We want a radio-controlled toy for children of about ten and up who like rescue and bomb-disposal machines: a 1:3 tracked robot with two flippers, an arm, a gripper and a camera. We'd make 20,000 a year. It sits in the middle of the toy shelf, so cost counts on every piece, but it has to feel like a working machine. We're a toy maker with our own moulding presses and assembly line. Outside we can buy stampings, castings, extrusions, turned and powder-metal parts, springs, rubber, motors and electronics.

Folded, it should stand within 600 x 320 x 550 mm (length, width, height) and weigh no more than 3 kg. The arm should pick things off the floor in front and reach at least 0.85 m above it. It carries 100 g at full stretch and grips things up to 60 mm across. With the arm out to any side, it mustn't tip over on a level floor. I'd like at least 0.4 m/s driving, a 20 mm door sill climbed with the flippers' help, and half an hour of play on a charge.

Children will grab the arm and push it, and that mustn't break the gears. It must also keep its pose when switched off. It's for indoors and dry paths, not sand or water. The camera picture goes to a phone, and the robot plays the operator's voice. No loose wires outside, please. It works with our 2.4 GHz handset and charges in place through a 5.5 x 2.1 mm plug; handset and charger are separate jobs. It has to pass EN 71 and EN 62115.

**Design reasoning**

The stretched arm sets most of this design, so I start there. To reach well above 0.85 m and still fold over the hull, I put the shoulder 241.5 mm above the floor, with 228 mm to the elbow, 313 mm to the wrist and about 205 mm to the closed finger tips. Upright that makes 0.99 m.

I allow 210 g for the upper arm, 285 g for the forearm and 240 g for gripper and camera. Held level with 100 g in the pads, the shoulder carries 9.81 x (0.21 x 0.08 + 0.285 x 0.385 + 0.24 x 0.57 + 0.1 x 0.71) = 3.3 N m. The elbow sees about 1.7 N m and the wrist 0.23 N m.

**Holding still, and giving way**

The arm must stay put without power, yet yield to a child. Hobby servos would be the quick answer, but 3.3 N m is 34 kg cm. That is a large metal-geared servo, and it goes slack when switched off. Motors in the hull with cords up the arm would lighten it, but the cords would have to cross joints that swing 180 degrees. I put a brushed 280-size motor in the turret and at each of the three pitch joints instead.

Each motor drives a single-start worm and four spur stages: 36 x 3.2 x 3.2 x 22/9 x 29/9 = 2,904:1. At 9,000 rpm the joint turns at 18.6 degrees a second. The motor gives 5 mN m, so 14.5 N m before losses; the shoulder's rated 3.5 N m needs 24 % efficiency, which a worm train can give. The worm's lead angle is 4.4 degrees, below the friction angle of 5.7 degrees at a coefficient of 0.1, so it holds.

Since a worm can't be pushed back, a slip clutch sits after it. A detent clutch would drop the arm a notch at every click. I wind a spring coil onto a ground steel drum instead, and let the driving wheel push one leg so that the coil eases. It slides at a steady torque and grips again at once. The shoulder's coil slides at 230 N mm; through 25.2:1 and about 78 % efficiency that is 4.5 N m at the joint. Flippers and elbow slip at 3.4 N m, turret and wrist at 1.15 N m.

Pushed by hand, gear friction adds to the clutch, and the shoulder yields at about 5.8 / 0.78 = 7.4 N m. On the last gear's 14.5 mm radius that is 510 N. Over 8 mm of module 1 tooth, with a form factor near 0.35, it makes about 180 MPa, too much for damp glass-filled polyamide. The shoulder and elbow therefore get hardened sintered steel rings with polyamide hubs moulded in. Turret and wrist see a quarter of that and keep plastic output gears. Slow and middle gears are sintered steel in all five slow axes, so one gear layout serves them all. A sintered bronze plate sets the last centre distance in each.

The three arm drums are built from the same two half-shell mouldings, and are 64 mm across and 53 mm long. The tubes between them are ABS extrusion, 40 x 1.2 mm, sawn to two lengths; moulding them would need a long tool for each. Their slit ends are clamped on spigots by pegged collars.

**Two belts, one axle a side**

Main belt and flipper belt run on hub wheels plugged together, with the flipper shaft passing freely through them. I could drive the rear wheel instead, but the belt wraps only 123 mm of it, against 193 mm of the larger hub. Driving the hub also feeds both belts directly. The track train is 109:1, giving 8.6 rad/s x 0.058 m = 0.5 m/s, and its rated 0.4 N m is 6.9 N of pull a side.

One motor turns both flippers through a 6 mm hexagon bar. Separate flippers would need a second slow gearbox in a hull 114 mm wide, and nothing in the brief asks for them. With the arm folded, I put the mass centre about 25 mm behind the flipper axis. Raising the nose then takes 26.6 x 181 / 427 = 11.3 N at the tips, or 2.5 N m at 221 mm, which is the drive's rating; its clutch slips at 3.4 N m. Pushed by hand, the flippers yield at 170 x 25.2 / 0.78 = 5.5 N m. If one flipper takes all of that, the 6 mm circle inside the hexagon sees 130 MPa in shear, about half of the drawn steel's shear yield.

The belts are EPDM, moulded 1.1 % short so that they tension themselves. Polyamide hub wheels swell in damp air and the steel shaft doesn't, so each hub spigot stops 0.4 mm short of its socket's floor.

**Gripper**

Each finger rides on a parallelogram with 35 mm links, so the pads stay parallel from shut to 70 mm. One worm between two steel wheels keeps the fingers in step and holds the grip. A geared N20 motor gives about 4 N a pad, against 1 N of payload. Another N20 rolls the wrist through 2.5:1. That axis has no worm; only friction in its train holds it.

**Making it**

At 20,000 a year, moulds pay for nearly everything. Shells are ABS with 1.6 mm walls and 0.5 to 1 degree of draft, split on the gear or motor axes so that the gears drop in. Sintering suits steel gears needed at 100,000 a year, since it presses two sets of teeth and the bore together. The worms are turned brass.

Screws mostly bear on 1.8 mm of plastic. The two that hold the turntable, the two on the turret's ears and the four that hold the turret to the lid take the arm's tilting moment, so they get 3.4 mm.

**Wires and service**

Ten motor wires and the camera lead run through hollow output gears and tubes. The way passes a three-pole plug, so the leads come ready-made. Stops limit the turret to 170 degrees each way, which spares a slip ring. The joints have no encoders: the operator watches, and the board cuts a motor that stalls or runs too long.

The battery is a 12.8 V, 0.8 Ah iron phosphate pack behind a floor door with captive screws. A speaker sits over a grille in the deck box.

The flipper motor and gears go into the tub first, then the track gears and motors, under one cover. Hull top, wheels and belts follow. The turret is built apart and screwed to the deck lid, and the arm is built from the gripper inward. Service loops let the lid lie beside the deck while its leads are plugged in.

**Check against the brief**

- Folded size: met, about 535 x 284 x 499 mm with the jaws shut.
- Mass: 2.4 kg is my budget, but the pieces add up to nearer 2.7 kg. Both are under 3 kg, as is 2.9 kg with the ballast named below; to be weighed.
- Reach: met, 0.99 m. Floor pick-up: met. With the upper arm 30 degrees up and the forearm 60 degrees down, the wrist is about 65 mm above the floor and the fingers reach it.
- 100 g at full stretch: to be tested with the wrist roll's clutch fitted; without it, 3.3 N m against 3.5 rated. That is the thinnest margin in the arm.
- 60 mm grip: met, 70 mm.
- Tipping: partly missed. With the flippers down ahead and the arm out sideways, the mass centre lies 0.835 x 400 / 2.81 = 119 mm out, inside a support edge at about 128 mm. Swung some 10 degrees further back, it has only about 6 mm left, so that is to be tested. With the flippers raised and the arm stretched forward, it tips. With them down it stands: they then hold at most 2.81 x 9.81 x 0.119 = 3.3 N m, and yield at 5.5 N m. A 0.2 kg steel weight over the rear axle, where the flippers don't lift it, must raise those 6 mm to (2.81 x 6 + 0.2 x 93) / 3.01 = 12 mm, since the middle of that axle lies 93 mm inside the edge. Switches at flippers and arm must let the board unfold the arm only with the flippers down ahead, and keep them there until it is folded.
- Speed: met, 0.5 m/s.
- 20 mm sill: to be tested. The belt's lugs rub on the skid there, which I estimate costs 6 N of a side's 12 N peak.
- Half an hour: met on paper, 10.2 Wh at 15 W is 0.68 h.
- Pose when off: met on paper by the worms on the slow axes and jaws; wrist roll to be tested.
- Rough handling: partly missed, the rest to be tested. Jaws and wrist roll have no clutch, and the flipper tips give sideways, by my estimate 1 mm per newton. The roll needs a slip clutch between its last gear and the palm, its torque still to be worked out; its weight eats into the shoulder's margin. In the jaws a clutch would let the fingers fall out of step. A push across them turns the wrist at 60 x 25.2 / 0.78 = 1.9 N m, so at 17 N even at their roots, 0.11 m out; a steel jaw wheel then sees 17 x 35 / 9 = 66 N, about 105 MPa in its teeth. Pushes with the wrist rolled, and prying the fingers apart, are to be tested. The jaw teeth bear about 50 N on a finger, which a child can exceed, so links that give way before them must be worked out first. So must the stress in the flipper frames under a side push.
- Dry use: met; there are no seals, only grease.
- Charging plug and hidden wires: met. Picture, voice and handset link: to be tested. EN 71 and EN 62115: to be tested.
- Cost: not costed, which must be done before tools are ordered. Nine motors and the steel gears will lead it.

One limit for the operator: the folded forearm blocks the left flipper, so the flippers, which stay down while the arm is unfolded, can't turn right round.

Not yet in the model that follows:

- The rear weight, and the switches at flippers and arm: they hold up release.
- The clutch for the wrist roll, and the jaw links that give way: they hold it up too.

design.py (build123d, millimetres) builds the pieces and their assembly, and ends with product, the parts list, where each made piece names the folder of its shop programs. Its other words: bodies: what moves as one, the first standing still; joins: how the copies of a body hold; joints: a tree, each at 0 in the pose drawn; loops: pins that close a linkage; couples: gears, screws, belts and cables; rolls: how it runs on the floor; cables: drawn only; order: each copy with the way it comes from, and how far; show: about six seconds of the product at work; along: threaded on before the wire is fixed; yearly: how many are made in a year; spec: the ratings, loads, sizes and flows of such a product; drives: what moves each axis; tools: tool points with their payload. Part 1 of 4:

FILE: design.py
from math import acos, asin, atan2, cos, degrees, hypot, inf, pi, radians, sin, sqrt, tan

from build123d import *


# Mouldings
WALL = 1.6
DRAFT, RIB_DRAFT, SHUT_OFF = 1, 0.55, 3
PLAY, CLOSE_PLAY = 0.25, 0.2  # on the diameter of a moulded journal; of one that holds gears in mesh
LEAD = 0.5  # lead-in chamfers
CORNER_R, ROOT_R = WALL / 2, WALL / 4  # inside corners: between walls, and at the roots of ribs and bosses

# Tapping screws: thread, head, head height, clearance hole, pilot hole, well
SMALL = dict(d=2.2, head=4.2, high=1.8, hole=2.5, pilot=1.6, well=5.0, boss=5.0)
LARGE = dict(d=2.9, head=5.5, high=2.4, hole=3.3, pilot=2.15, well=6.6, boss=6.0)
FLANGED = dict(d=2.6, head=7.6, high=2.4, pilot=1.9, boss=5.4, length=8)
SCREW_L, LONG_SCREW_L = 9.5, 13
PILOT_DEPTH = 8.6
SEAT = 1.8  # plastic under a screw's head
THICK_SEAT = 3.4  # under the heads that the arm's tilting moment pulls on

# Running gear: x to the rear, y to the robot's right, z up; the flipper axis is x = 0
BELT_W, BAND, CLEAT, LUG, HORN, HORN_W = 35, 1.5, 1, 2.5, 8, 8.5
HUB_R, WHEEL_R = 55, 38  # where the belts' lugs lie, as moulded
# The wheels are larger, so each belt is stretched 8 mm, 1.1 %. Of hard EPDM, 85 Shore A, it then pulls with 7 N, and its slack run stays taut at the drive's peak of 12 N
HUB_RIM, WHEEL_RIM = HUB_R + 1, WHEEL_R + 1.6
HUB_Z, WHEEL_Z = HUB_R + LUG + BAND + CLEAT, WHEEL_R + LUG + BAND + CLEAT
REAR_X, TIP_X = 206, -221
MAIN_Y, FLIPPER_Y = 81.5, 118.5  # middle planes of the belts
HUB_TEETH, SPOKES = 36, 18
MAIN_LUGS, FLIPPER_LUGS = 36, 37
GROOVE = 5.5  # half the width of the wheels' groove for the guide horns
FLIPPER_L, MAIN_L = hypot(TIP_X, HUB_Z - WHEEL_Z), hypot(REAR_X, HUB_Z - WHEEL_Z)
FLIPPER_DIP, MAIN_DIP = degrees(asin((HUB_Z - WHEEL_Z) / FLIPPER_L)), degrees(asin((HUB_Z - WHEEL_Z) / MAIN_L))
SHAFT_AF, SHAFT_END = 6, 136.4
SLEEVE_D, HUB_AF = 12, 16
AXLE_D, AXLE_TIP_D, AXLE_STEP, AXLE_END = 9, 5.6, 9, 12.7

# Arm
TURRET_X, TURRET_Z = -17, 204  # the turret's axis, and the face that the post turns on
SHOULDER_Y, SHOULDER_Z = -8.5, 241.5
UPPER_ARM, FOREARM = 228, 313  # between the axes, along the tubes
TUBE_OFFSET = 14  # a tube runs beside its drum's axis, in line with the motor
ELBOW_OFFSET = 7.5  # the elbow's axis lies this far beside the shoulder's
SHOULDER_ANGLE, FOREARM_ANGLE, GRIPPER_DIP = 2.4, 151.4, 3
TURRET_RANGE, SHOULDER_RANGE, ELBOW_RANGE, WRIST_RANGE = (-170, 170), (0, 180), (-31, 149), (-122, 58)
DRUM_R, DRUM_L, DRUM_SPLIT = 32, 53, 32
JOINT_GAP = 0.3
TUBE_D, TUBE_WALL = 40, 1.2
SOCKET_R, SOCKET_END, SPIGOT_L = 20.8, 41, 27
SPIGOT_R = TUBE_D / 2 - TUBE_WALL - 0.1
COLLAR_R, COLLAR_WIDE, COLLAR_EAR, COLLAR_L, COLLAR_SEAT, PEG_D = 23.6, 25.6, 28, 21.4, 4.5, 4
COLLAR_GAP, SLIT_W, SLIT_L = 0.8, 2, 20  # a collar's halves stand apart, so its screws squeeze the slit end of the tube onto the spigot
PEG_AT = 11  # from a socket's shoulder
KNUCKLE_R, KNUCKLE_SPLIT, KNUCKLE_END = 23, 21.5, 33.5
LUG_ANGLE, LUG_H = 266, 3.3
STOP_FROM, STOP_TO, STOP_HALF, STOP_R, STOP_H = 85, 265, 15, (15.2, 22), 2.8  # a peg on the next link runs in a groove in the drum's face

# Gear train of the five slow axes: worm, worm wheel, slip clutch, middle gear, slow gear, output gear
WORM_M, WORM_R, WORM_L, WORM_TEETH = 0.5, 3.25, 12, 36
FINE_M, FINE_PINION, FINE_WHEEL = 0.6, 10, 32
MIDDLE_M, MIDDLE_PINION, MIDDLE_WHEEL = 0.8, 9, 22
SLOW_M, SLOW_PINION, OUTPUT_TEETH = 1, 9, 29
SHIFT = {9: 0.4, 10: 0.3, 12: 0.1, MIDDLE_WHEEL: 0.2, OUTPUT_TEETH: 0.2}  # profile shifts; the last two meshes have a contact ratio of 1.3, and 1.1 with all play taken up
ROOT_FILLET = 0.3  # in modules, on the gears that carry the arm
WORM_CENTRES = WORM_R + WORM_M * WORM_TEETH / 2
PIN_D, PIN_L, PIN_CIRCLE, PIN_CENTRES, PIN_FOOT = 3, 40, 19.5, 12.8, 1.2
BORE = PIN_D + 0.12
THRUST_Z, MIDDLE_PAD = 4.2, 13.9  # the faces that the output gear and the slow gear run on, and the middle gear
OUTPUT_Z, SLOW_Z, MIDDLE_Z, CLUTCH_Z, WORM_WHEEL_Z = (4.3, 13.8), (4.4, 14.2, 18.9), (14.1, 19.2, 22.0), (19.0, 22.9, 28.5, 29.7), (22.1, 30.0, 34.0)
JOURNAL_D, TAIL_D, TAIL_Z, TAIL_BUSH_D = 24, 16, (36, 40.5), 18.8
BEARING_D, BEARING_ARM = 27.4, 4  # the bronze plate's ring, and half the width of its arm
DRIVE_AF, DRIVE_DEPTH, DRIVE_SCREW = 20, 3, 6.8
LOOM_SLOT, LOOM_BORE, LOOM_STEP = (7.6, 12), 12.3, 11.8  # the way through a joint passes a JST PH plug, 7.8 x 4.5 with three poles, beside the whole loom
JOINT_RATIO = WORM_TEETH * (FINE_WHEEL / FINE_PINION) ** 2 * MIDDLE_WHEEL / MIDDLE_PINION * OUTPUT_TEETH / SLOW_PINION

# Can motor, size 280, and the N20 gear motor
MOTOR_D, MOTOR_FLATS, MOTOR_L, MOTOR_SHAFT, MOTOR_SHAFT_L = 24.2, 18.3, 30.5, 2, 17
MOTOR_NOSE, MOTOR_TAIL, MOTOR_TAG = 6.2, 10, (5, MOTOR_FLATS / 2 + 2, -28.5)
WORM_REACH = 12.6  # from the motor's face to the middle of its worm
N20_W, N20_H, N20_L, N20_SHAFT, N20_SHAFT_L = 12, 10, 24, 3, 10


# ---------------------------------------------------------------- sketches and features

def polar(r, angle, about=(0, 0)):
    return about[0] + r * cos(radians(angle)), about[1] + r * sin(radians(angle))


def both(points):
    """Each point and its mirror image across y = 0."""
    return [(x, side * y) for x, y in points for side in (-1, 1)]


def mirrored(points):
    """A whole outline from its half above y = 0."""
    return [*points, *[(p[0], -p[1], *p[2:]) for p in reversed(points) if p[1]]]


def filled(edges):
    face = Face(Wire(edges))
    return face if face.normal_at().Z > 0 else -face


def outline(points):
    """A polygon; a third number rounds that corner."""
    corners = []
    for before, here, after in zip([points[-1], *points], points, [*points[1:], points[0]]):
        p = Vector(*here[:2])
        if len(here) < 3 or not here[2]:
            corners.append([p])
            continue
        a, b = (Vector(*before[:2]) - p).normalized(), (Vector(*after[:2]) - p).normalized()
        half = acos(a.dot(b)) / 2
        corners.append([p + a * (here[2] / tan(half)), p + (a + b).normalized() * (here[2] / sin(half) - here[2]), p + b * (here[2] / tan(half))])
    edges = []
    for corner, following in zip(corners, [*corners[1:], corners[0]]):
        edges += [Edge.make_three_point_arc(*corner)] if len(corner) == 3 else []
        edges += [Edge.make_line(corner[-1], following[0])] if (corner[-1] - following[0]).length > 1e-6 else []
    return filled(edges)


def arcs(points):
    """A closed chain of arcs through start, middle, end, middle, end and so on; None for a middle gives a line."""
    ends = [*points[2::2], points[0]]
    return filled([Edge.make_three_point_arc(a, m, b) if m else Edge.make_line(a, b) for a, m, b in zip(points[::2], points[1::2], ends)])


def rect(x0, x1, y0, y1, r=0):
    return outline([(x0, y0, r), (x1, y0, r), (x1, y1, r), (x0, y1, r)])


def disc(d, at=(0, 0)):
    return Pos(*at) * Rot(Z=37) * Face(Wire.make_circle(d / 2))


def discs(d, places):
    return [disc(d, at) for at in places]


def hexagon(af, angle=0):
    """A hexagon with a flat toward that angle."""
    return outline([polar(af / sqrt(3), angle + 30 + 60 * k) for k in range(6)])


def strip(a, b, width):
    way = degrees(atan2(b[1] - a[1], b[0] - a[0]))
    return outline([polar(width / 2, way + turn, end) for end, turn in ((a, 90), (a, -90), (b, -90), (b, 90))])


def lobe(a, ra, b, rb):
    """Two circles and their tangents."""
    way = degrees(atan2(b[1] - a[1], b[0] - a[0]))
    touch = degrees(acos((ra - rb) / hypot(b[0] - a[0], b[1] - a[1])))
    return arcs([polar(ra, way + touch, a), polar(ra, way + 180, a), polar(ra, way - touch, a), None, polar(rb, way - touch, b), polar(rb, way, b), polar(rb, way + touch, b), None])


def sector(r0, r1, a0, a1):
    middle = (a0 + a1) / 2
    return arcs([polar(r1, a0), polar(r1, middle), polar(r1, a1), None, polar(r0, a1), polar(r0, middle), polar(r0, a0), None])


def ring_of(face, count, start=0):
    return [Rot(Z=start + 360 * k / count) * face for k in range(count)]


def prism(face, z0, z1, draft=RIB_DRAFT, on=Plane.XY):
    """The sketch at z0, drawn to z1 and narrowing on the way by its draft."""
    solid = Solid.extrude(Pos(Z=z0) * face, (0, 0, z1 - z0))
    if draft:
        sides = [f for f in solid.faces() if abs(f.normal_at().Z) < 0.5]
        solid = solid.draft(sides, Plane((0, 0, z0), z_dir=(0, 0, z1 - z0)), draft)
    return on.location * solid


def boss(faces, z0, z1, draft=RIB_DRAFT, on=Plane.XY, mode=Mode.ADD):
    add([prism(f, z0, z1, draft, on) for f in (faces if isinstance(faces, list) else [faces])], mode=mode)


def pocket(faces, z0, z1, draft=RIB_DRAFT, on=Plane.XY):
    boss(faces, z0, z1, draft, on, Mode.SUBTRACT)


def rib(faces, tip, root, on=Plane.XY):
    """Inside a room that is being cut: what is left standing, drawn at its tip."""
    pocket(faces, tip, root, -RIB_DRAFT, on)


def hole(d, places, z0, z1, on=Plane.XY):
    """Of that diameter at z0; a deep one widens toward z1, so that its core pin draws."""
    pocket(discs(d, places), z0, z1, -RIB_DRAFT * (abs(z1 - z0) > 5.5), on)


def pilot(screw, places, mouth, way, on=Plane.XY, depth=PILOT_DEPTH):
    """For a tapping screw that enters at the mouth and goes that way along z."""
    hole(screw["pilot"], places, mouth + way * depth, mouth - way * 0.5, on)


def inset(face, by):
    return filled(face.outer_wire().offset_2d(-by, kind=Kind.INTERSECTION).edges()) if by else face


def spigot(face, root, tip, lead=LEAD):
    """Straight, with a lead-in at its tip."""
    neck = tip - lead * (1 if tip > root else -1)
    boss(face, root, neck, 0)
    boss(face, neck, tip, 45)


def lead_in(faces, mouth, way, on=Plane.XY, lead=LEAD):
    """Chamfers the mouth of a hole that runs that way along z."""
    pocket([inset(f, -lead) for f in (faces if isinstance(faces, list) else [faces])], mouth, mouth + way * lead, 45, on)


def softened(solid, at, r):
    """Rounds the edges of the face at that height."""
    return solid.fillet(r, [e for e in solid.edges() if abs(e.center().Z - at) < 1e-4])


def inside_corners(shape, r):
    """The edges at which two faces meet in a hollow of 30 degrees or more, and are both wide enough for that radius; each with the way that it opens."""
    sides, corners = {}, []
    for face in shape.faces():
        for edge in face.edges():
            sides.setdefault(edge, []).append(face)
    for edge, faces in sides.items():
        at, along = edge @ 0.5, edge % 0.5
        first, last = (face.normal_at(at) for face in (faces[0], faces[-1]))
        if first.cross(last).dot(along) < -0.5 and all(face.distance_to(at + way * 2 * r) < 0.9 * r for face, way in zip(faces, (first.cross(along), along.cross(last)))):
            corners.append((edge, first + last))
    return corners


def cove(part, r, x=(-inf, inf), y=(-inf, inf), z=(-inf, inf), opening=0):
    """Rounds the inside corners that lie wholly within these spans. opening: 1 or -1 takes only those that open up or down."""
    within = lambda box: all(min(span) - 0.01 < low and high < max(span) + 0.01 for low, high, span in zip(box.min, box.max, (x, y, z)))
    fillet([edge for edge, way in inside_corners(part.part, r) if way.Z * opening >= 0 and within(edge.bounding_box())], r)


def turned(profile, on=Plane.XY, mode=Mode.ADD):
    """Revolves a profile of (radius, height, corner radius) about the plane's z."""
    revolve(on.location * Rot(Z=37) * Rot(X=90) * outline(profile), Axis(on.origin, on.z_dir), mode=mode)


def along_x(y=0, z=0, x=0):
    """Sketch coordinates are (y, z)."""
    return Plane((x, y, z), x_dir=(0, 1, 0), z_dir=(1, 0, 0))


def along_y(side=-1):
    """Sketch coordinates are (x, z) on the near side and (-x, z) on the far side; heights count outward."""
    return Plane((0, 0, 0), x_dir=(-side, 0, 0), z_dir=(0, side, 0))


def screw_wells(screw, places, foot, top):
    """Inside a room that is being cut: the tubes round screw wells, from the face that they stand on to the shell."""
    rib(discs(screw["well"] + 2.4, places), foot, top)


def cut_wells(screw, places, foot, top):
    way = 1 if top > foot else -1
    pocket(discs(screw["well"], places), foot + way * SEAT, top, -RIB_DRAFT)
    hole(screw["hole"], places, foot - way, foot + way * (SEAT + 1))


def tip_radius(m, teeth):
    """Small pinions have shortened tips."""
    return m * (teeth / 2 + 1 + (0.7 if teeth < 17 else 1) * SHIFT.get(teeth, 0))


def backlash(m):
    return 0.08 * m + 0.02


def gear(m, teeth, turn=0, grow=0, root_fillet=0):
    """A 20 degree involute spur gear with a tooth on +x; the flanks are thinned for backlash, and grow at the wide end of a drafted gear."""
    shift = SHIFT.get(teeth, 0)
    pitch, pressure = m * teeth / 2, radians(20)
    base, root, tip = pitch * cos(pressure), pitch - (1.25 - shift) * m, tip_radius(m, teeth)
    thick = m * (pi / 2 + 2 * shift * tan(pressure)) - backlash(m) + 2 * grow
    involute = lambda r: tan(acos(base / r)) - acos(base / r) if r > base else 0
    half = lambda r: degrees(thick / (2 * pitch) + involute(pitch) - involute(r))
    blend = root_fillet * m
    foot = root + blend
    low = base if base - foot > (0.1 if blend else 0.3) * m else foot
    middle = (max(low, base) + tip) / 2 - 0.1 * m
    flank = [(low, half(low)), (middle, half(middle)), (tip, half(tip))]
    flank = [(foot, half(low)), None, *flank] if low > foot else flank
    flank = [*[(root + blend * (1 - cos(a)), half(low) + degrees(blend * (1 - sin(a)) / root)) for a in (0, pi / 4)], *flank] if blend else flank
    points = []
    for k in range(teeth):
        at = turn + 360 * k / teeth
        points += [*[p and polar(p[0], at - p[1]) for p in flank], None, *[p and polar(p[0], at + p[1]) for p in reversed(flank)], None]
    return arcs(points)


# ---------------------------------------------------------------- gears

LAND = 7.2  # the straight part of a bore, and the longest tooth that draws without draft


def teeth(m, count, wide, narrow, turn=0, root_fillet=0):
    """Teeth between two heights; long ones are drafted."""
    long = abs(wide - narrow) > LAND + 0.1
    boss(gear(m, count, turn, long * abs(wide - narrow) * tan(radians(RIB_DRAFT)) / 2, root_fillet), wide, narrow, RIB_DRAFT * long)


def pin_bore(start, end):
    pocket(disc(BORE), start - 1, min(start + LAND - 0.5, end + 1), 0)
    if end - start > LAND - 0.5:
        pocket(disc(BORE + 0.02), start + LAND - 0.5, end + 1, -RIB_DRAFT)


def compound_gear(pinion, wheel, heights, dish, collar=0):
    """A moulded pinion and wheel on one bore. heights: the pinion's end and the wheel's two faces; dish: the radii between which the wheel is cored; collar: the pinion's plain end."""
    inner, outer = heights[1] - heights[0], heights[2] - heights[0]
    with BuildPart() as part:
        teeth(*pinion, inner, collar)
        if collar:
            boss(disc(BORE + WALL), collar, 0, 0)
        teeth(*wheel, inner, outer)
        turned([(dish[0], inner + 1.8), (dish[1], inner + 1.8), (dish[1] + 0.2, outer + 1), (dish[0] - 0.2, outer + 1)], mode=Mode.SUBTRACT)
        pin_bore(0, outer)
    return part.part


SLOW_GEAR = (SLOW_M, SLOW_PINION), (MIDDLE_M, MIDDLE_WHEEL), SLOW_Z
MIDDLE_GEAR = (MIDDLE_M, MIDDLE_PINION), (FINE_M, FINE_WHEEL), MIDDLE_Z


def steel_teeth(m, count):
    return gear(m, count, root_fillet=ROOT_FILLET)


def sintered_gear(pinion, wheel, heights):
    """The two stages that carry the arm's weight are of hardened steel, with oil in its pores."""
    inner, outer = heights[1] - heights[0], heights[2] - heights[0]
    with BuildPart() as part:
        boss(steel_teeth(*pinion), 0, inner, 0)
        boss(steel_teeth(*wheel), inner, outer, 0)
        pocket(disc(BORE), -1, outer + 1, 0)
    return part.part


def make_slow_gear():
    return sintered_gear(*SLOW_GEAR)


def make_middle_gear():
    return sintered_gear(*MIDDLE_GEAR)


def make_worm_wheel():
    return compound_gear((FINE_M, FINE_PINION), (WORM_M, WORM_TEETH), WORM_WHEEL_Z, (3.2, 6.6), 0.7)


# Slip clutch: a coil of spring wire grips the pinion's drum. Whichever way the wheel turns, it pushes on the end of one leg, which eases the coil.
# So the coil slides at a steady 85 to 98 % of its bending moment (friction 0.1 to 0.2), goes on carrying that torque, and holds again at once. Its stress stays as fitted.
CLUTCH_D, CLUTCH_LEAD, CLUTCH_GRIP, CLUTCH_FLANGE = 9.6, 0.3, 0.5, (11.8, 0.7)  # the drum and its lead-in; how much smaller a free coil's bore is; the flange under the coil
GRIP_BAND = 0.05  # each way on a free coil's bore, which sets the torque; every coil passes a go and no-go plug
STRONG_COIL, COIL, LIGHT_COIL = (1.3, 3), (1.2, 3), (0.9, 4)  # wire and turns: they slide at 230, 170 and 60 N mm
COIL_GAP, COIL_BED, LEG_L, LEG_PLAY = 0.05, 0.04, 4.2, 0.2  # between the turns; how far they are drawn into the drum; the straight legs, and their play in the wheel
CLUTCH_ROOM_R, CLUTCH_HUB_D, CLUTCH_FLOOR = CLUTCH_D / 2 + STRONG_COIL[0] + 0.15, 5.5, 1.3  # the wheel's hub reaches down into the drum
CLUTCH_FOOT, CLUTCH_H = CLUTCH_Z[0] - CLUTCH_Z[1], CLUTCH_Z[2] - CLUTCH_Z[1]  # heights count from the flange's face
CLUTCH_GATE = (-CLUTCH_ROOM_R - 1.3, 0, 0)  # on the rim's open face, outside the pinion's flange, where nothing runs on its scar


def make_clutch_pinion():
    """Pinion, flange and drum in one, of hardened steel. The drum is ground, since its size sets the torque."""
    flange_d, under = CLUTCH_FLANGE[0], -CLUTCH_FLANGE[1]
    with BuildPart() as part:
        boss(steel_teeth(FINE_M, FINE_PINION), under, CLUTCH_FOOT, 0)
        boss(disc(flange_d), under, 0, 0)
        spigot(disc(CLUTCH_D), 0, CLUTCH_H, CLUTCH_LEAD)
        pocket(disc(CLUTCH_HUB_D + CLOSE_PLAY), CLUTCH_FLOOR, CLUTCH_H + 1, 0)
        pocket(disc(BORE), CLUTCH_FOOT - 1, CLUTCH_H, 0)
    return part.part


def coil_path(wire, turns):
    """Leg, coil and leg. The legs run off on the +x side, away from each other."""
    r, pitch = (CLUTCH_D + wire) / 2 - COIL_BED, wire + COIL_GAP
    coil = Edge.make_helix(pitch, turns * pitch, r, center=(0, 0, (CLUTCH_H - turns * pitch) / 2))
    return Edge.make_line(coil @ 0 - (0, LEG_L, 0), coil @ 0), coil, Edge.make_line(coil @ 1, coil @ 1 + (0, LEG_L, 0))


def clutch_spring(wire, turns):
    path = Wire(coil_path(wire, turns))
    with BuildPart() as part:
        with BuildSketch(Plane(path @ 0, z_dir=path % 0)):
            Circle(wire / 2)
        sweep(path=path)
    return part.part


def make_strong_clutch_spring():
    """For the shoulder."""
    return clutch_spring(*STRONG_COIL)


def make_clutch_spring():
    """For the flippers and the elbow."""
    return clutch_spring(*COIL)


def make_light_clutch_spring():
    """For the turret and the wrist."""
    return clutch_spring(*LIGHT_COIL)


def make_clutch_wheel():
    web, top, end = CLUTCH_H + 0.1, CLUTCH_Z[3] - CLUTCH_Z[1], WORM_WHEEL_Z[2] - CLUTCH_Z[1]
    with BuildPart() as part:
        boss(gear(FINE_M, FINE_WHEEL), 0, top, 0)
        pocket([disc(2 * CLUTCH_ROOM_R), rect(0, CLUTCH_ROOM_R + 0.05, -LEG_L - LEG_PLAY, LEG_L + LEG_PLAY, 0.3)], -1, web, 0)
        spigot(disc(CLUTCH_HUB_D), web, CLUTCH_FLOOR + 0.2, 0.3)
        boss(disc(CLUTCH_HUB_D), top, end)
        pin_bore(CLUTCH_FLOOR + 0.2, end)
    return part.part


DRIVE_SCREWS, DRIVE_GATE, DRIVE_END = [(-DRIVE_SCREW, 0), (DRIVE_SCREW, 0)], (0, 9.5), -JOINT_GAP - DRIVE_DEPTH
STEEL_RING_Z, STEEL_RING_R, RING_KEYS = (OUTPUT_Z[0], 12.3), (10.2, 11.3), 12  # its faces; the tips of its keys, and its bore


def output_spindle():
    """Its hexagon drives the next link, which two screws hold on; it runs in the bearing plate and the tail bush, and is hollow for the loom."""
    spigot(disc(JOURNAL_D), OUTPUT_Z[0], 0.1 - JOINT_GAP, 0.3)
    spigot(hexagon(DRIVE_AF), 0.1 - JOINT_GAP, DRIVE_END, 0.3)
    boss(disc(TAIL_D + 1.2), TAIL_Z[0], OUTPUT_Z[1], -DRAFT)
    spigot(disc(TAIL_D), *TAIL_Z)
    add(prism(disc(TAIL_D), DRIVE_END, LOOM_STEP, DRAFT) - [prism(lobe(at, 2.8, (2 * at[0], 0), 4.4), DRIVE_END, LOOM_STEP + 1, -RIB_DRAFT) for at in DRIVE_SCREWS], mode=Mode.SUBTRACT)
    pocket(disc(LOOM_BORE), LOOM_STEP, TAIL_Z[1] + 1, -DRAFT)
    pilot(LARGE, DRIVE_SCREWS, DRIVE_END, 1, depth=LONG_SCREW_L)


def make_output_gear():
    """For the turret and the wrist, whose clutches let through a quarter of the shoulder's torque."""
    low, high = OUTPUT_Z
    with BuildPart() as part:
        teeth(SLOW_M, OUTPUT_TEETH, low, high, root_fillet=ROOT_FILLET)
        pocket([sector(9.7, 11.8, a - 25, a + 25) for a in range(0, 360, 60)], high + 1, low + 1)
        output_spindle()
    return part.part


def ring_bore(radii=STEEL_RING_R, count=RING_KEYS):
    (keys, bore), step = radii, 360 / count
    return arcs([p for k in range(count) for p in (polar(bore, (k - 0.25) * step), polar(bore, k * step), polar(bore, (k + 0.25) * step), polar(keys, (k + 0.5) * step))])


def make_output_ring():
    """The shoulder's and the elbow's last teeth, of hardened steel; round keys hold it on its hub."""
    with BuildPart() as part:
        boss(steel_teeth(SLOW_M, OUTPUT_TEETH), *STEEL_RING_Z, 0)
        pocket(ring_bore(), 0, OUTPUT_Z[1], 0)
    return part.part


def make_output_hub():
    """Moulded into the output ring."""
    with BuildPart() as part:
        boss(ring_bore(), *STEEL_RING_Z, 0)
        boss(disc(JOURNAL_D + 1), STEEL_RING_Z[1], OUTPUT_Z[1], 0)
        output_spindle()
    return part.part


def bearing_arm(play=0.0):
    return lobe((0, 0), BEARING_ARM + play, (PIN_CIRCLE + 1.5, 0), BEARING_ARM + play)


def bearing_holes():
    return [disc(JOURNAL_D + CLOSE_PLAY), disc(PIN_D + 0.02, (PIN_CIRCLE, 0))]


def make_bearing_plate():
    """Oil-filled bronze. It holds the output gear and the slow gear's pin at their distance, and is pushed into its bed under both gears, which run on its face."""
    with BuildPart() as part:
        boss([disc(BEARING_D), bearing_arm()], PIN_FOOT, THRUST_Z, 0)
        pocket(bearing_holes(), 0, THRUST_Z + 1, 0)
    return part.part


def make_tail_bush():
    """Tapered as its seat is. The output gear's shoulder runs on its wide end; in the turret, that carries the arm's weight."""
    low, high = TAIL_Z[0] + 0.1, TAIL_Z[1]
    inner, wide = (TAIL_D + CLOSE_PLAY) / 2, TAIL_BUSH_D / 2
    narrow = wide - (high - low) * tan(radians(DRAFT))
    with BuildPart() as part:
        turned([(inner, low), (wide, low), (narrow, high - 0.3), (narrow - 0.3, high), (inner, high)])
    return part.part


# The flippers' train stands on a plate of its own, and its last gear sits on the flipper shaft.
FLIPPER_PINS, FLIPPER_GEAR_Z = [(PIN_CIRCLE, 0), (PIN_CIRCLE + PIN_CENTRES, 0)], (PIN_FOOT + 0.1, OUTPUT_Z[0], 10.8)


def shaft_hole():
    """Sintered at its smallest, it still slides over the bar at its largest."""
    return hexagon(SHAFT_AF + 0.12)


def flipper_gear_windows():
    return discs(4.4, [polar(9.7, a) for a in range(0, 360, 40)])


def make_flipper_gear():
    with BuildPart() as part:
        boss(disc(SLEEVE_D), *FLIPPER_GEAR_Z[:2], 0)
        boss(steel_teeth(SLOW_M, OUTPUT_TEETH), *FLIPPER_GEAR_Z[1:], 0)
        pocket([shaft_hole(), *flipper_gear_windows()], 0, OUTPUT_Z[1], 0)
    return part.part


def flipper_plate_outline(play=0.0):
    return lobe((0, 0), SLEEVE_D / 2 + 2 + play, FLIPPER_PINS[1], 3.6 + play)


def flipper_plate_holes():
    return [disc(SLEEVE_D + CLOSE_PLAY), *discs(PIN_D - 0.02, FLIPPER_PINS)]


def make_flipper_plate():
    """Oil-filled bronze, with both pins pressed in."""
    with BuildPart() as part:
        boss(flipper_plate_outline(), PIN_FOOT, THRUST_Z, 0)
        pocket(flipper_plate_holes(), 0, THRUST_Z + 1, 0)
    return part.part


WORM_LEAD, WORM_TIP_R, WORM_ROOT_R, WORM_ROOT_W = pi * WORM_M, WORM_R + WORM_M, 2.6, 0.35
WORM_BORE, JAW_WORM_BORE = MOTOR_SHAFT - 0.05, N20_SHAFT + 0.05  # pressed over a knurl; bonded with retaining compound, which spares the gear motor the press


def worm(bore):
    """One right-hand start."""
    over = WORM_TIP_R + 0.1
    wide = WORM_ROOT_W / 2 + (over - WORM_ROOT_R) * tan(radians(20))
    section = Rot(X=90) * outline([(WORM_ROOT_R, -WORM_ROOT_W / 2), (over, -wide), (over, wide), (WORM_ROOT_R, WORM_ROOT_W / 2)])
    groove = Solid.sweep(section, Wire([Edge.make_helix(WORM_LEAD, WORM_LEAD, WORM_R)]), is_frenet=True)
    with BuildPart() as part:
        boss(disc(2 * WORM_TIP_R), 0, WORM_L, 0)
        for k in range(-1, int(WORM_L / WORM_LEAD) + 2):
            add(Pos(Z=k * WORM_LEAD) * groove, mode=Mode.SUBTRACT, clean=False)
        pocket(disc(bore), -1, WORM_L + 1, 0)
    return part.part


def make_worm():
    return worm(WORM_BORE)


def make_jaw_worm():
    return worm(JAW_WORM_BORE)


# Track drives: motor pinion, three compound gears, and a sleeve gear round the flipper shaft. Heights count from the robot's middle plane.
TRACK_PINION, TRACK_TEETH = 12, 40
TRACK_Y, TRACK_END, TRACK_SOCKET = (48.2, 53.7), 58, 50.2
TRACK_GEARS_Y = [(53.7, 47.6, 44.0), (47.9, 43.3, 40.3), (43.9, 39.6, 36.7)]  # third, second and first gear
TRACK_PINS = [26.15 + k * PIN_CENTRES for k in range(3)]
TRACK_PINS_Y = [(41.9, 14), (38.1, 12), (34.6, 12)]  # inner end, length
TRACK_MOTOR, TRACK_MOTOR_Y, PINION_Y = polar(PIN_CENTRES, 45, (TRACK_PINS[2], HUB_Z)), 33.5, (36.2, 40.1)
TRACK_JOURNAL, TRACK_TAIL, BUSH_D, BUSH_Y = 22, 14, 10, (45.6, 49.2, 50.1)
HUB_GATE = (0, 7.9)
TRACK_RATIO = (FINE_WHEEL / FINE_PINION) ** 3 * TRACK_TEETH / TRACK_PINION


def track_gear(k, pinion):
    return compound_gear(pinion, (FINE_M, FINE_WHEEL), [-y for y in TRACK_GEARS_Y[k]], (3.2, 7.2))


def make_third_track_gear():
    return track_gear(0, (SLOW_M, TRACK_PINION))


def make_second_track_gear():
    return track_gear(1, (FINE_M, FINE_PINION))


def make_first_track_gear():
    return track_gear(2, (FINE_M, FINE_PINION))


def motor_pinion(m, count, length, bore):
    with BuildPart() as part:
        teeth(m, count, 0, length)
        pocket(bore, -1, length + 1, 0)
    return part.part


def make_motor_pinion():
    return motor_pinion(FINE_M, FINE_PINION, PINION_Y[1] - PINION_Y[0], disc(MOTOR_SHAFT - 0.08))


def hub_socket(floor, mouth):
    """For a hub wheel's spigot; grooves toward its corners clear the gate scar."""
    pocket(hexagon(HUB_AF + 0.06), floor, mouth + 1, -RIB_DRAFT)
    pocket(ring_of(lobe(HUB_GATE, 1.05, (0, 4.5), 1.05), 6), floor + 1, floor - 0.4, 0)
    lead_in(hexagon(HUB_AF + 0.06), mouth, -1)


def make_sleeve_gear():
    low, high = TRACK_Y
    with BuildPart() as part:
        teeth(SLOW_M, TRACK_TEETH, low, high)
        turned([(0, low + WALL), (16.8, low + WALL), (17, high + 1), (0, high + 1)], mode=Mode.SUBTRACT)
        boss(disc(TRACK_JOURNAL), low, TRACK_END)
        boss(disc(TRACK_TAIL), low, BUSH_Y[0], 0)
        hub_socket(TRACK_SOCKET, TRACK_END)
        hole(BUSH_D + 4, [(0, 0)], BUSH_Y[1] - 0.05, TRACK_SOCKET + 1)
        hole(BUSH_D + PLAY, [(0, 0)], BUSH_Y[0] - 1, BUSH_Y[1])
    return part.part


def make_shaft_bush():
    with BuildPart() as part:
        boss(disc(BUSH_D + 3.7), BUSH_Y[1], BUSH_Y[2], 0)
        spigot(disc(BUSH_D), BUSH_Y[1], BUSH_Y[0], 0.3)
        pocket(hexagon(SHAFT_AF + 0.1), BUSH_Y[0] - 1, BUSH_Y[2] + 1, 0)
    return part.part


SHAFT_TAP, SHAFT_TIP_D = 10, 5.4


def make_flipper_shaft():
    """Of drawn hexagon bar, EN 10278 h11, which is never over its size."""
    with BuildPart() as part:
        boss(hexagon(SHAFT_AF, 90), -SHAFT_END, SHAFT_END, 0)
        for side in (-1, 1):
            turned([(SHAFT_TIP_D / 2, side * SHAFT_END), (SHAFT_TIP_D / 2 + 1, side * SHAFT_END), (SHAFT_TIP_D / 2 + 1, side * (SHAFT_END - 1))], mode=Mode.SUBTRACT)
            pocket(disc(3), side * SHAFT_END, side * (SHAFT_END - SHAFT_TAP), 0)  # M3
            pocket(disc(2.5), side * SHAFT_END, side * (SHAFT_END - SHAFT_TAP - 2), 0)
    return part.part


# ---------------------------------------------------------------- joint drums: z runs from the output face to the cap, x along the tube

DRUM_SCREWS = [polar(27.3, 104), polar(27.3, 251)]
NOSE_D, NOSE_H = 4.2, 1.5  # the tips of the screw bosses, which set the cap on the drum


def gear_pins(offset):
    """The slow gear's pin and the worm wheel's pin, for a motor that lies this far beside the joint's axis."""
    second = degrees(asin((offset - WORM_CENTRES) / PIN_CIRCLE))
    return polar(PIN_CIRCLE, second - 2 * degrees(asin(PIN_CENTRES / 2 / PIN_CIRCLE))), polar(PIN_CIRCLE, second)


def plate_turn(offset):
    x, y = gear_pins(offset)[0]
    return degrees(atan2(y, x))


def motor_section(play=0.0):
    r, flat = MOTOR_D / 2 + play, MOTOR_FLATS / 2 + play
    x = sqrt(r * r - flat * flat)
    return arcs([(x, -flat), (r, 0), (x, flat), None, (-x, flat), (-r, 0), (-x, -flat), None])


def socket(offset, split, shoulder, start, wall=0.0):
    """The socket and the spigot that the tube slides onto, or with a wall the room in them."""
    end = shoulder + SPIGOT_L
    tail = [(SOCKET_R - wall, shoulder - wall), (SPIGOT_R - wall, shoulder + 0.2 - wall)]
    tail += [(SPIGOT_R - wall, end + 1), (0, end + 1)] if wall else [(SPIGOT_R, end - 0.8), (SPIGOT_R - 0.5, end), (0, end + 0.5)]
    turned([(0, start[0][1] + wall), *[(r - wall, x + wall * (k == 0)) for k, (r, x) in enumerate(start)], *tail], along_x(offset, split))


DRUM_SOCKET = [(13, -12), (18.2, 2), (SOCKET_R, 22)]


def gearbox_floor(offset):
    """Inside the room of a drum: the bed of the bearing plate, pin boss, screw bosses and the motor's cradle."""
    first, second = gear_pins(offset)
    face = second[0] + WORM_REACH
    rib([disc(BEARING_D + 3.6), Rot(Z=plate_turn(offset)) * bearing_arm(2), lobe((0, 0), 3, second, 3.4)], THRUST_Z - 0.1, 0)
    rib(disc(5.8, second), MIDDLE_PAD, 0)
    rib([lobe(at, 2.6, (at[0] * 1.15, at[1] * 1.15), 2.6) for at in DRUM_SCREWS], DRUM_SPLIT + 1, 0)
    rib([rect(face + a, face + a + 1.2, offset - w, offset + w) for a, w in ((-1.4, 5), (3, 24), (23, 24), (MOTOR_L + 0.2, 8))], DRUM_SPLIT + 1, 5)
    boss(motor_section(0.03), face - 0.05, face + MOTOR_L + 0.05, 0, along_x(offset, DRUM_SPLIT))
    for d, x0, x1 in ((MOTOR_NOSE + 0.1, face - 2, face), (MOTOR_TAIL + 0.2, face + MOTOR_L, face + MOTOR_L + 3)):
        boss(lobe((0, 0), d / 2, (0, 3), d / 2 + 0.1), x0, x1, 0, along_x(offset, DRUM_SPLIT))


def gearbox_floor_holes(offset):
    screw_noses(DRUM_SCREWS, DRUM_SPLIT)
    pocket(disc(JOURNAL_D + 0.8), -1, THRUST_Z, 0)
    pocket([disc(BEARING_D + 0.04), Rot(Z=plate_turn(offset)) * bearing_arm(0.04)], PIN_FOOT, THRUST_Z, 0)
    lead_in(disc(BEARING_D + 0.04), THRUST_Z - 0.1, -1)
    hole(PIN_D + 0.02, gear_pins(offset)[1:], PIN_FOOT, THRUST_Z + 1)
    hole(PIN_D + 0.2, gear_pins(offset)[1:], THRUST_Z, MIDDLE_PAD + 1)


def gearbox_roof(offset):
    """Inside the room of a cap: pin bosses, the tail bush's seat with a gap for the loom, the webs that brace them, screw wells and the motor's keepers."""
    first, second = gear_pins(offset)
    face = second[0] + WORM_REACH
    rib(discs(5, (first, second)), WORM_WHEEL_Z[2] + 0.3, DRUM_L + 1)
    seat = TAIL_BUSH_D / 2
    rib(sector(seat - 0.6, seat + 1.4, 75, 355), TAIL_Z[0], DRUM_L + 1)
    on_seat = lambda pin: polar(seat + 0.8, min(degrees(atan2(pin[1], pin[0])), -20))
    webs = [(first, second), (on_seat(first), (1.7 * first[0], 1.7 * first[1])), (on_seat(second), second), *[(polar(seat + 0.8, a), polar(DRUM_R, a)) for a in (82, 170)]]
    rib([strip(a, b, 1) for a, b in webs], TAIL_Z[0] + 0.5, DRUM_L + 1)
    screw_wells(SMALL, DRUM_SCREWS, DRUM_SPLIT - 1, DRUM_L + 1)
    rib([rect(face + a, face + a + 1.2, offset + side * 6, offset + side * 24) for a in (3, 23) for side in (-1, 1)], DRUM_SPLIT - 1, DRUM_L + 2)
    boss(motor_section(0.03), face - 0.05, face + MOTOR_L + 0.05, 0, along_x(offset, DRUM_SPLIT))


def gearbox_roof_holes(offset):
    pocket(disc(TAIL_BUSH_D + 0.04), *TAIL_Z, DRAFT)
    hole(PIN_D + 0.02, gear_pins(offset), PIN_FOOT + PIN_L + 0.3, WORM_WHEEL_Z[2])
    hole(NOSE_D + 0.1, DRUM_SCREWS, DRUM_SPLIT - 1, DRUM_SPLIT + NOSE_H)
    cut_wells(SMALL, DRUM_SCREWS, DRUM_SPLIT + NOSE_H, DRUM_L + 3)


def make_joint_drum():
    with BuildPart() as part:
        turned([(0, 0), (DRUM_R - 2, 0, 0.8), (DRUM_R - 0.4, 11, 40), (DRUM_R, DRUM_SPLIT + 1), (0, DRUM_SPLIT + 1)])
        socket(TUBE_OFFSET, DRUM_SPLIT, SOCKET_END, DRUM_SOCKET)
        with BuildPart(mode=Mode.SUBTRACT):
            turned([(0, WALL), (DRUM_R - 1.8 - WALL, WALL, 1), (DRUM_R - 0.4 - WALL, 11), (DRUM_R - WALL, DRUM_SPLIT + 0.5), (0, DRUM_SPLIT + 0.5)])
            socket(TUBE_OFFSET, DRUM_SPLIT, SOCKET_END, DRUM_SOCKET, WALL)
            gearbox_floor(TUBE_OFFSET)
            rib(sector(STOP_R[0] - 1.4, STOP_R[1] + 1.4, STOP_FROM - STOP_HALF - 4, STOP_TO + STOP_HALF + 4), THRUST_Z - 0.1, 0)
        split(bisect_by=Plane.XY.offset(DRUM_SPLIT), keep=Keep.BOTTOM)
        cove(part, ROOT_R, opening=1)
        boss([sector(27.1, 29.2, LUG_ANGLE + a, LUG_ANGLE + a + 5) for a in (-7, 2)], 0.5, -LUG_H)
        pocket(sector(*STOP_R, STOP_FROM - STOP_HALF, STOP_TO + STOP_HALF), -1, STOP_H, 0)
        hole(2.4, [(0.98 * x, 0.98 * y) for x, y in DRUM_SCREWS], DRUM_SPLIT - PILOT_DEPTH - 0.2, -1)
        gearbox_floor_holes(TUBE_OFFSET)
        pocket(disc(PEG_D + 0.2, (SOCKET_END + PEG_AT, TUBE_OFFSET)), DRUM_SPLIT - 15, 5, 0)
    return part.part


def make_joint_cap():
    top = DRUM_L - 1
    with BuildPart() as part:
        turned([(0, DRUM_SPLIT - 1), (DRUM_R, DRUM_SPLIT - 1), (DRUM_R - 0.3, 42, 14), (28.6, top, 4.5), (0, top)])
        socket(TUBE_OFFSET, DRUM_SPLIT, SOCKET_END, DRUM_SOCKET)
        boss(outline(mirrored([(23, 0, 24), (14, 19.3, 4), (-13, 19.8, 3), (-22, 0, 8)])), DRUM_L + 0.3, top - 1.2, -20)  # the shield
        with BuildPart(mode=Mode.SUBTRACT):
            turned([(0, DRUM_SPLIT - 0.5), (DRUM_R - WALL, DRUM_SPLIT - 0.5), (DRUM_R - 0.3 - WALL, 41.8, 12), (27.4, top - 1.4, 3.5), (0, top - 1.4)])
            socket(TUBE_OFFSET, DRUM_SPLIT, SOCKET_END, DRUM_SOCKET, WALL)
            gearbox_roof(TUBE_OFFSET)
        split(bisect_by=Plane.XY.offset(DRUM_SPLIT), keep=Keep.TOP)
        cove(part, ROOT_R, x=(DRUM_R, inf), opening=-1)
        gearbox_roof_holes(TUBE_OFFSET)
        cove(part, 0.5, y=(-20, 20), z=(top - 1.4, top - 1.4))
        pocket(disc(PEG_D + 0.2, (SOCKET_END + PEG_AT, TUBE_OFFSET)), DRUM_SPLIT + 15, DRUM_L + 2, 0)
    return part.part


# ---------------------------------------------------------------- what a drum drives: z runs from the face that meets the drum, x forward, y up

SEAT_TOP = DRIVE_DEPTH + SEAT


def drive_boss():
    """Inside a room: the wall round the seat of an output gear's hexagon."""
    rib(hexagon(DRIVE_AF + 2 * WALL), SEAT_TOP, 0)


def loom_slot(end):
    return rect(-LOOM_SLOT[0] / 2, LOOM_SLOT[0] / 2, -LOOM_SLOT[1] / 2, end, 2.5)


def drive_seat(on=Plane.XY, slot_end=LOOM_SLOT[1] / 2, top=SEAT_TOP):
    pocket(hexagon(DRIVE_AF + 0.1), -1, DRIVE_DEPTH, 0, on)
    lead_in(hexagon(DRIVE_AF + 0.1), 0, 1, on, 0.3)
    hole(2.6, both([DRIVE_GATE]), DRIVE_DEPTH - 1, DRIVE_DEPTH + 0.5, on)  # clears the gear's gate scar
    pocket(loom_slot(slot_end), DRIVE_DEPTH - 1, top + 1, 0, on)
    hole(LARGE["hole"], DRIVE_SCREWS, DRIVE_DEPTH - 1, top + 1, on)


def stop_peg(angle):
    boss(sector(STOP_R[0] + 0.2, STOP_R[1] - 0.2, angle - STOP_HALF, angle + STOP_HALF), 0.5, -STOP_H - JOINT_GAP + 0.2, 0)


def screw_noses(places, split_at):
    for at in places:
        spigot(disc(NOSE_D, at), split_at - 1, split_at + NOSE_H, 0.3)
    pilot(SMALL, places, split_at + NOSE_H, -1)


def nose_wells(places, split_at, top, play=0.1):
    hole(NOSE_D + play, places, split_at - 1, split_at + NOSE_H)
    cut_wells(SMALL, places, split_at + NOSE_H, top)


KNUCKLE_SCREWS = both([polar(18.2, 120)])
KNUCKLE_SOCKET, KNUCKLE_OFFSET = [(13, -3), (SOCKET_R - 0.4, 14)], TUBE_OFFSET - ELBOW_OFFSET


def knuckle_body(wall=0.0):
    top = 2 * KNUCKLE_SPLIT
    turned([(0, wall), (KNUCKLE_R - 0.4 - wall, wall, 0.8), (KNUCKLE_R - wall, KNUCKLE_SPLIT), (KNUCKLE_R - 0.4 - wall, top - wall, 5 - wall), (0, top - wall)])
    socket(KNUCKLE_OFFSET, KNUCKLE_SPLIT, KNUCKLE_END, KNUCKLE_SOCKET, wall)


def make_elbow_knuckle():
    with BuildPart() as part:
        knuckle_body()
        with BuildPart(mode=Mode.SUBTRACT):
            knuckle_body(WALL)
            drive_boss()
            rib([lobe(at, 2.4, (at[0] * 1.2, at[1] * 1.2), 2.4) for at in KNUCKLE_SCREWS], KNUCKLE_SPLIT + 1, 0)
        split(bisect_by=Plane.XY.offset(KNUCKLE_SPLIT), keep=Keep.BOTTOM)
        cove(part, ROOT_R, opening=1)
        screw_noses(KNUCKLE_SCREWS, KNUCKLE_SPLIT)
        drive_seat()
        stop_peg(180 + SHOULDER_ANGLE - FOREARM_ANGLE - STOP_FROM + ELBOW_RANGE[0])
        pocket(disc(PEG_D + 0.2, (KNUCKLE_END + PEG_AT, KNUCKLE_OFFSET)), KNUCKLE_SPLIT - 15, -1, 0)
    return part.part


def make_knuckle_cap():
    with BuildPart() as part:
        knuckle_body()
        with BuildPart(mode=Mode.SUBTRACT):
            knuckle_body(WALL)
            screw_wells(SMALL, KNUCKLE_SCREWS, KNUCKLE_SPLIT - 1, 2 * KNUCKLE_SPLIT)
        split(bisect_by=Plane.XY.offset(KNUCKLE_SPLIT), keep=Keep.TOP)
        nose_wells(KNUCKLE_SCREWS, KNUCKLE_SPLIT, 2 * KNUCKLE_SPLIT + 1)
        pocket(disc(PEG_D + 0.2, (KNUCKLE_END + PEG_AT, KNUCKLE_OFFSET)), KNUCKLE_SPLIT + 15, 2 * KNUCKLE_SPLIT + 1, 0)
    return part.part


# ---------------------------------------------------------------- tubes and collars

TUBE_GAP = 0.3
UPPER_TUBE_L = UPPER_ARM - SOCKET_END - KNUCKLE_END - 2 * TUBE_GAP
FORE_TUBE_L = FOREARM - 2 * SOCKET_END - 2 * TUBE_GAP
TUBE_HOLE = PEG_D + 0.2
COLLAR_SCREWS = [(0, -24.6), (0, 22.9)]


def tube_holes(length):
    return [PEG_AT - TUBE_GAP, length - PEG_AT + TUBE_GAP]


def tube(length):
    with BuildPart() as part:
        boss(disc(TUBE_D), 0, length, 0, along_x())
        pocket(disc(TUBE_D - 2 * TUBE_WALL), -1, length + 1, 0, along_x())
        pocket(discs(TUBE_HOLE, [(x, 0) for x in tube_holes(length)]), -TUBE_D, TUBE_D, 0)
        pocket([lobe((end, 0), SLIT_W / 2, (end + way * (SLIT_L - SLIT_W / 2), 0), SLIT_W / 2) for end, way in ((0, 1), (length, -1))], -TUBE_D, TUBE_D, 0, along_y())
    return part.part


def make_upper_arm_tube():
    return tube(UPPER_TUBE_L)


def make_forearm_tube():
    return tube(FORE_TUBE_L)


def collar_section(by=0.0):
    """It swells toward one screw, and runs out to an ear for the other."""
    r = COLLAR_R - by
    return arcs([(COLLAR_WIDE - by, 0), polar(r + 0.6, 45), (0, r), polar(r, 110), polar(r, 133), None, (by + 0.1 - COLLAR_EAR, COLLAR_SEAT - by / 2), None, (by - COLLAR_EAR, 0), None])


def collar_half(screw_bosses):
    """Its peg passes through the tube into the spigot."""
    end, face = COLLAR_L / 2, COLLAR_GAP / 2
    with BuildPart() as part:
        add(prism(collar_section(), -end - 1, end + 1, 0, along_x()) & prism(rect(-end, end, -35, 35), face, 30, DRAFT))
        fillet([e for e in part.edges() if abs(e.center().X) > end - 1 and e.center().Z > face + 0.1], 0.8)
        with BuildPart(mode=Mode.SUBTRACT):
            add(prism(collar_section(WALL), -end, end, 0, along_x()) & prism(rect(1.7 - end, end - 1.7, -35, 35), -1, 30, DRAFT))
            rib(screw_bosses, -1, COLLAR_R)
        pocket(disc(TUBE_D), -end - 1, end + 1, 0, along_x())
        boss(disc(PEG_D - 0.05), SPIGOT_R - WALL + 0.2, COLLAR_R - 1, -RIB_DRAFT)
    return part.part


def make_collar_cap():
    with BuildPart() as part:
        add(collar_half([rect(-3.6, 3.6, side * 15, side * 35) for side in (-1, 1)]))
        pocket([lobe(at, 2.3, (0, at[1] * 1.3), 2.3) for at in COLLAR_SCREWS], COLLAR_SEAT, COLLAR_R, -RIB_DRAFT)
        hole(SMALL["hole"], COLLAR_SCREWS, 0, COLLAR_SEAT + 0.4)
    return part.part


def make_collar_base():
    with BuildPart() as part:
        add(collar_half([rect(-2.4, 2.4, 15, 35), lobe(COLLAR_SCREWS[0], 2.3, (0, -35), 2.3), rect(-0.6, 0.6, -24, -15)]))
        pilot(SMALL, COLLAR_SCREWS, COLLAR_GAP / 2, 1, depth=5.3)
    return part.part

# ---------------------------------------------------------------- turret: z runs down from the face that the post turns on, x to the rear

TURRET_STEP, TURRET_STEP_R, BARREL_R, HOOD_R, HOOD_END = 4.6, 28, 21.5, 23.5, 109
PLATE_X, PLATE_HALF, PLATE_TOP, PLATE_BOTTOM = (43, 46.5), 28, 8.2, 55
FLANGE_END, FLANGE_HALF, BARREL_END = 124, 47, 63
TURRET_POSTS, TURRET_EARS = both([(83, 40), (107, 40)]), both([(55, 24.6)])
TURRET_STOP = 4  # half the angle of the lug on the housing
SADDLE_Z, SADDLE_SEAT, LID_GATE_X = TURRET_Z - DRUM_SPLIT, 3.4, 100
LID_SCREWS = both([(45, 38), (116, 50), (208, 48)])


def turret_plate(z1):
    edge = PLATE_HALF - 0.5
    add(prism(rect(*PLATE_X, -40, 40), DRUM_SPLIT, z1) & prism(outline([(-PLATE_HALF, DRUM_SPLIT), (PLATE_HALF, DRUM_SPLIT), (edge, z1, 5), (-edge, z1, 5)]), 0, 60, 0, along_x()))


def make_turret_top():
    plate, flange = PLATE_X[1], DRUM_SPLIT - WALL
    with BuildPart() as part:
        turned([(0, 0), (TURRET_STEP_R, 0, 0.6), (TURRET_STEP_R + 0.1, TURRET_STEP), (DRUM_R - 0.5, TURRET_STEP, 1.4), (DRUM_R, DRUM_SPLIT + 1), (0, DRUM_SPLIT + 1)])
        turned([(0, 0), (BARREL_R, 0), (BARREL_R, plate - 2), (HOOD_R, plate - 2), (HOOD_R, HOOD_END - 0.6, 2), (0, HOOD_END + 0.6)], along_x(0, DRUM_SPLIT))
        turret_plate(PLATE_TOP)
        boss(rect(plate - 1, FLANGE_END, -FLANGE_HALF, FLANGE_HALF, 2), DRUM_SPLIT, flange)
        cove(part, CORNER_R, opening=-1)
        for x, top, reach in ((plate + 0.6, 13.5, FLANGE_HALF - 1), (TURRET_POSTS[0][0], 15.5, 41), (TURRET_POSTS[2][0] - 1, 15.5, 41)):
            gusset = outline(mirrored([(DRUM_SPLIT - 1, reach), (DRUM_SPLIT - 4, reach), (top, 27 if x < 50 else 22)]))
            add(prism(rect(x - 1.2, x + 1.2, -50, 50), DRUM_SPLIT, 5) & prism(gusset, x - 3, x + 3, 0, Plane((0, 0, 0), x_dir=(0, 0, 1), z_dir=(1, 0, 0))))
        boss(discs(LARGE["boss"] - 0.2, TURRET_POSTS), DRUM_SPLIT, DRUM_SPLIT - 7.8)
        boss([lobe(at, 2.5, (at[0], at[1] * 0.8), 2.5) for at in TURRET_EARS], DRUM_SPLIT, DRUM_SPLIT - 9)
        cove(part, ROOT_R, x=(TURRET_POSTS[0][0] - 5, inf), z=(0, flange))
        boss(sector(27, 30.4, -TURRET_STOP, TURRET_STOP), TURRET_STEP + 0.5, -3)
        with BuildPart(mode=Mode.SUBTRACT):
            turned([(0, WALL), (TURRET_STEP_R - WALL, WALL), (TURRET_STEP_R - 1.5, TURRET_STEP + WALL), (DRUM_R - 0.5 - WALL, TURRET_STEP + WALL), (DRUM_R - WALL, DRUM_SPLIT + 2), (0, DRUM_SPLIT + 2)])
            turned([(0, 0), (BARREL_R - WALL, 0), (BARREL_R - WALL, plate), (HOOD_R - WALL, plate + 1), (HOOD_R - WALL, HOOD_END - 2.2, 1), (0, HOOD_END - 1)], along_x(0, DRUM_SPLIT))
            gearbox_floor(0)
        split(bisect_by=Plane.XY.offset(DRUM_SPLIT), keep=Keep.BOTTOM)
        cove(part, ROOT_R, z=(WALL, DRUM_SPLIT), x=(-inf, 60), y=(-DRUM_R, DRUM_R), opening=1)
        gearbox_floor_holes(0)
        pilot(LARGE, TURRET_POSTS, DRUM_SPLIT, -1, depth=6.7)
        pilot(SMALL, TURRET_EARS, DRUM_SPLIT, -1, depth=8.3)
        hole(LARGE["well"] + 0.6, [(x - TURRET_X, y) for x, y in LID_SCREWS[:2]], flange - 1, DRUM_SPLIT + 1)
        hole(6, [(LID_GATE_X - TURRET_X, 0)], DRUM_SPLIT - 0.5, DRUM_SPLIT + 1)  # clears the lid's gate scar
    return part.part


def make_turret_bottom():
    base, foot = 48.5, DRUM_L + 1
    with BuildPart() as part:
        turned([(0, DRUM_SPLIT - 1), (DRUM_R, DRUM_SPLIT - 1), (DRUM_R - 0.3, base, 3.5), (22, base, CORNER_R), (21.8, foot, 1), (0, foot)])
        turned([(0, 0), (BARREL_R, 0), (BARREL_R, BARREL_END - 0.5), (0, BARREL_END + 0.5)], along_x(0, DRUM_SPLIT))
        turret_plate(PLATE_BOTTOM)
        boss([lobe(at, 3, (at[0], at[1] * 0.8), 3) for at in TURRET_EARS], DRUM_SPLIT, DRUM_SPLIT + THICK_SEAT)
        with BuildPart(mode=Mode.SUBTRACT):
            turned([(0, DRUM_SPLIT - 2), (DRUM_R - WALL, DRUM_SPLIT - 2), (DRUM_R - 0.3 - WALL, base - WALL, 2), (22 - WALL, base - WALL), (21.8 - WALL, foot - WALL), (0, foot - WALL)])
            boss(disc(2 * (BARREL_R - WALL)), 0, BARREL_END + 1, 0, along_x(0, DRUM_SPLIT))
            gearbox_roof(0)
        split(bisect_by=Plane.XY.offset(DRUM_SPLIT), keep=Keep.TOP)
        cove(part, CORNER_R, x=(DRUM_R - 8, inf))
        cove(part, ROOT_R, z=(foot - WALL, foot - WALL))
        gearbox_roof_holes(0)
        hole(SMALL["hole"], TURRET_EARS, DRUM_SPLIT - 1, DRUM_SPLIT + THICK_SEAT + 1)
    return part.part


# ---------------------------------------------------------------- turret post and its block, about the shoulder's axis

POST_R, POST_HALF, POST_Z, CUP_Z, TABLE_R = 23.5, 12, (3.4, 17), 5, 26.5
TABLE_Y = TURRET_Z + JOINT_GAP - SHOULDER_Z
TABLE = Plane((0, TABLE_Y, -SHOULDER_Y - JOINT_GAP), x_dir=(1, 0, 0), z_dir=(0, 1, 0))  # the turntable's underside
POST_SCREWS, TABLE_SLOT_END = [(-17, 5), (17, 5)], 3  # the loom's slot stops short of the stem's web
TABLE_SEAT_TOP = DRIVE_DEPTH + THICK_SEAT  # a pad between the stem's cheeks takes the turntable's screws
BLOCK_Z, BLOCK_STEP, BLOCK_BLEND = (34.6, 36.2, 47.2), -25.4, 4
BLOCK = [(-25, -24, 3), (25, -24, 3), (25, 13.5, 2), (13, 26, 2), (-25, 26, 3)]


def make_turret_post():
    floor = TABLE_Y + SEAT_TOP
    with BuildPart() as part:
        turned([(0, 0), (13, 0), (TABLE_R - 0.1, 0.3), (TABLE_R, SEAT_TOP + 0.1), (0, SEAT_TOP + 0.1)], TABLE)  # its rim stays clear of the housing when the arm tilts it
        stop = 180 + TURRET_RANGE[0] - TURRET_STOP
        boss(sector(TABLE_R - 1, 29.5, -stop, stop), SEAT_TOP + 0.1, 0.4, on=TABLE)
        for way in (-1, 1):
            pocket(rect(-40, 40, floor + 0.04, floor + 5), CUP_Z, CUP_Z + way * 35, -RIB_DRAFT)
        pocket([sector(13.6, TABLE_R - WALL, a + 3, a + 57) for a in range(0, 360, 60)], -1, 2.8, on=TABLE)
        cove(part, CORNER_R, y=(TABLE_Y, floor - 1))
        boss(disc(2 * POST_R), CUP_Z, 0, DRAFT)
        boss(rect(-POST_HALF, POST_HALF, floor - 1, -18), CUP_Z, POST_Z[0])
        with BuildPart(mode=Mode.SUBTRACT):
            boss(disc(2 * (POST_R - WALL)), CUP_Z, WALL, DRAFT)
            drive_boss()
        cove(part, CORNER_R, z=(WALL, WALL))
        boss([rect(side * (POST_HALF - 2), side * POST_HALF, floor - 1, 8) for side in (-1, 1)], CUP_Z, POST_Z[1])
        boss(rect(1 - POST_HALF, POST_HALF - 1, floor - 1, TABLE_Y + TABLE_SEAT_TOP + 0.04), CUP_Z, POST_Z[1])
        flare = lambda side: outline([(side * x, floor + y, r) for x, y, r in ((POST_HALF - 1, -1, 0), (POST_HALF + 4, -1, 0), (POST_HALF + 4, 0.3, 0), (POST_HALF + 0.3, 0.3, 3.5), (POST_HALF + 0.3, 4, 0), (POST_HALF - 1, 4, 0))])
        for end in POST_Z:
            boss([flare(side) for side in (-1, 1)], CUP_Z, end)
        boss([rect(side * (POST_HALF - 2), side * POST_HALF, -19.7, 8) for side in (-1, 1)], CUP_Z, 1, -DRAFT)
        boss([*discs(SMALL["boss"], POST_SCREWS), *[strip(at, (at[0] * 0.65, at[1]), 1.4) for at in POST_SCREWS]], POST_Z[1], 1, -RIB_DRAFT)
        pilot(SMALL, POST_SCREWS, POST_Z[1], -1)
        drive_seat()
        drive_seat(TABLE, TABLE_SLOT_END, TABLE_SEAT_TOP)
        stop_peg(180 - SHOULDER_ANGLE - STOP_TO + SHOULDER_RANGE[0])
    return part.part


TONGUE = (-POST_HALF, POST_HALF, TABLE_Y + SEAT_TOP + 0.1, -22.5)
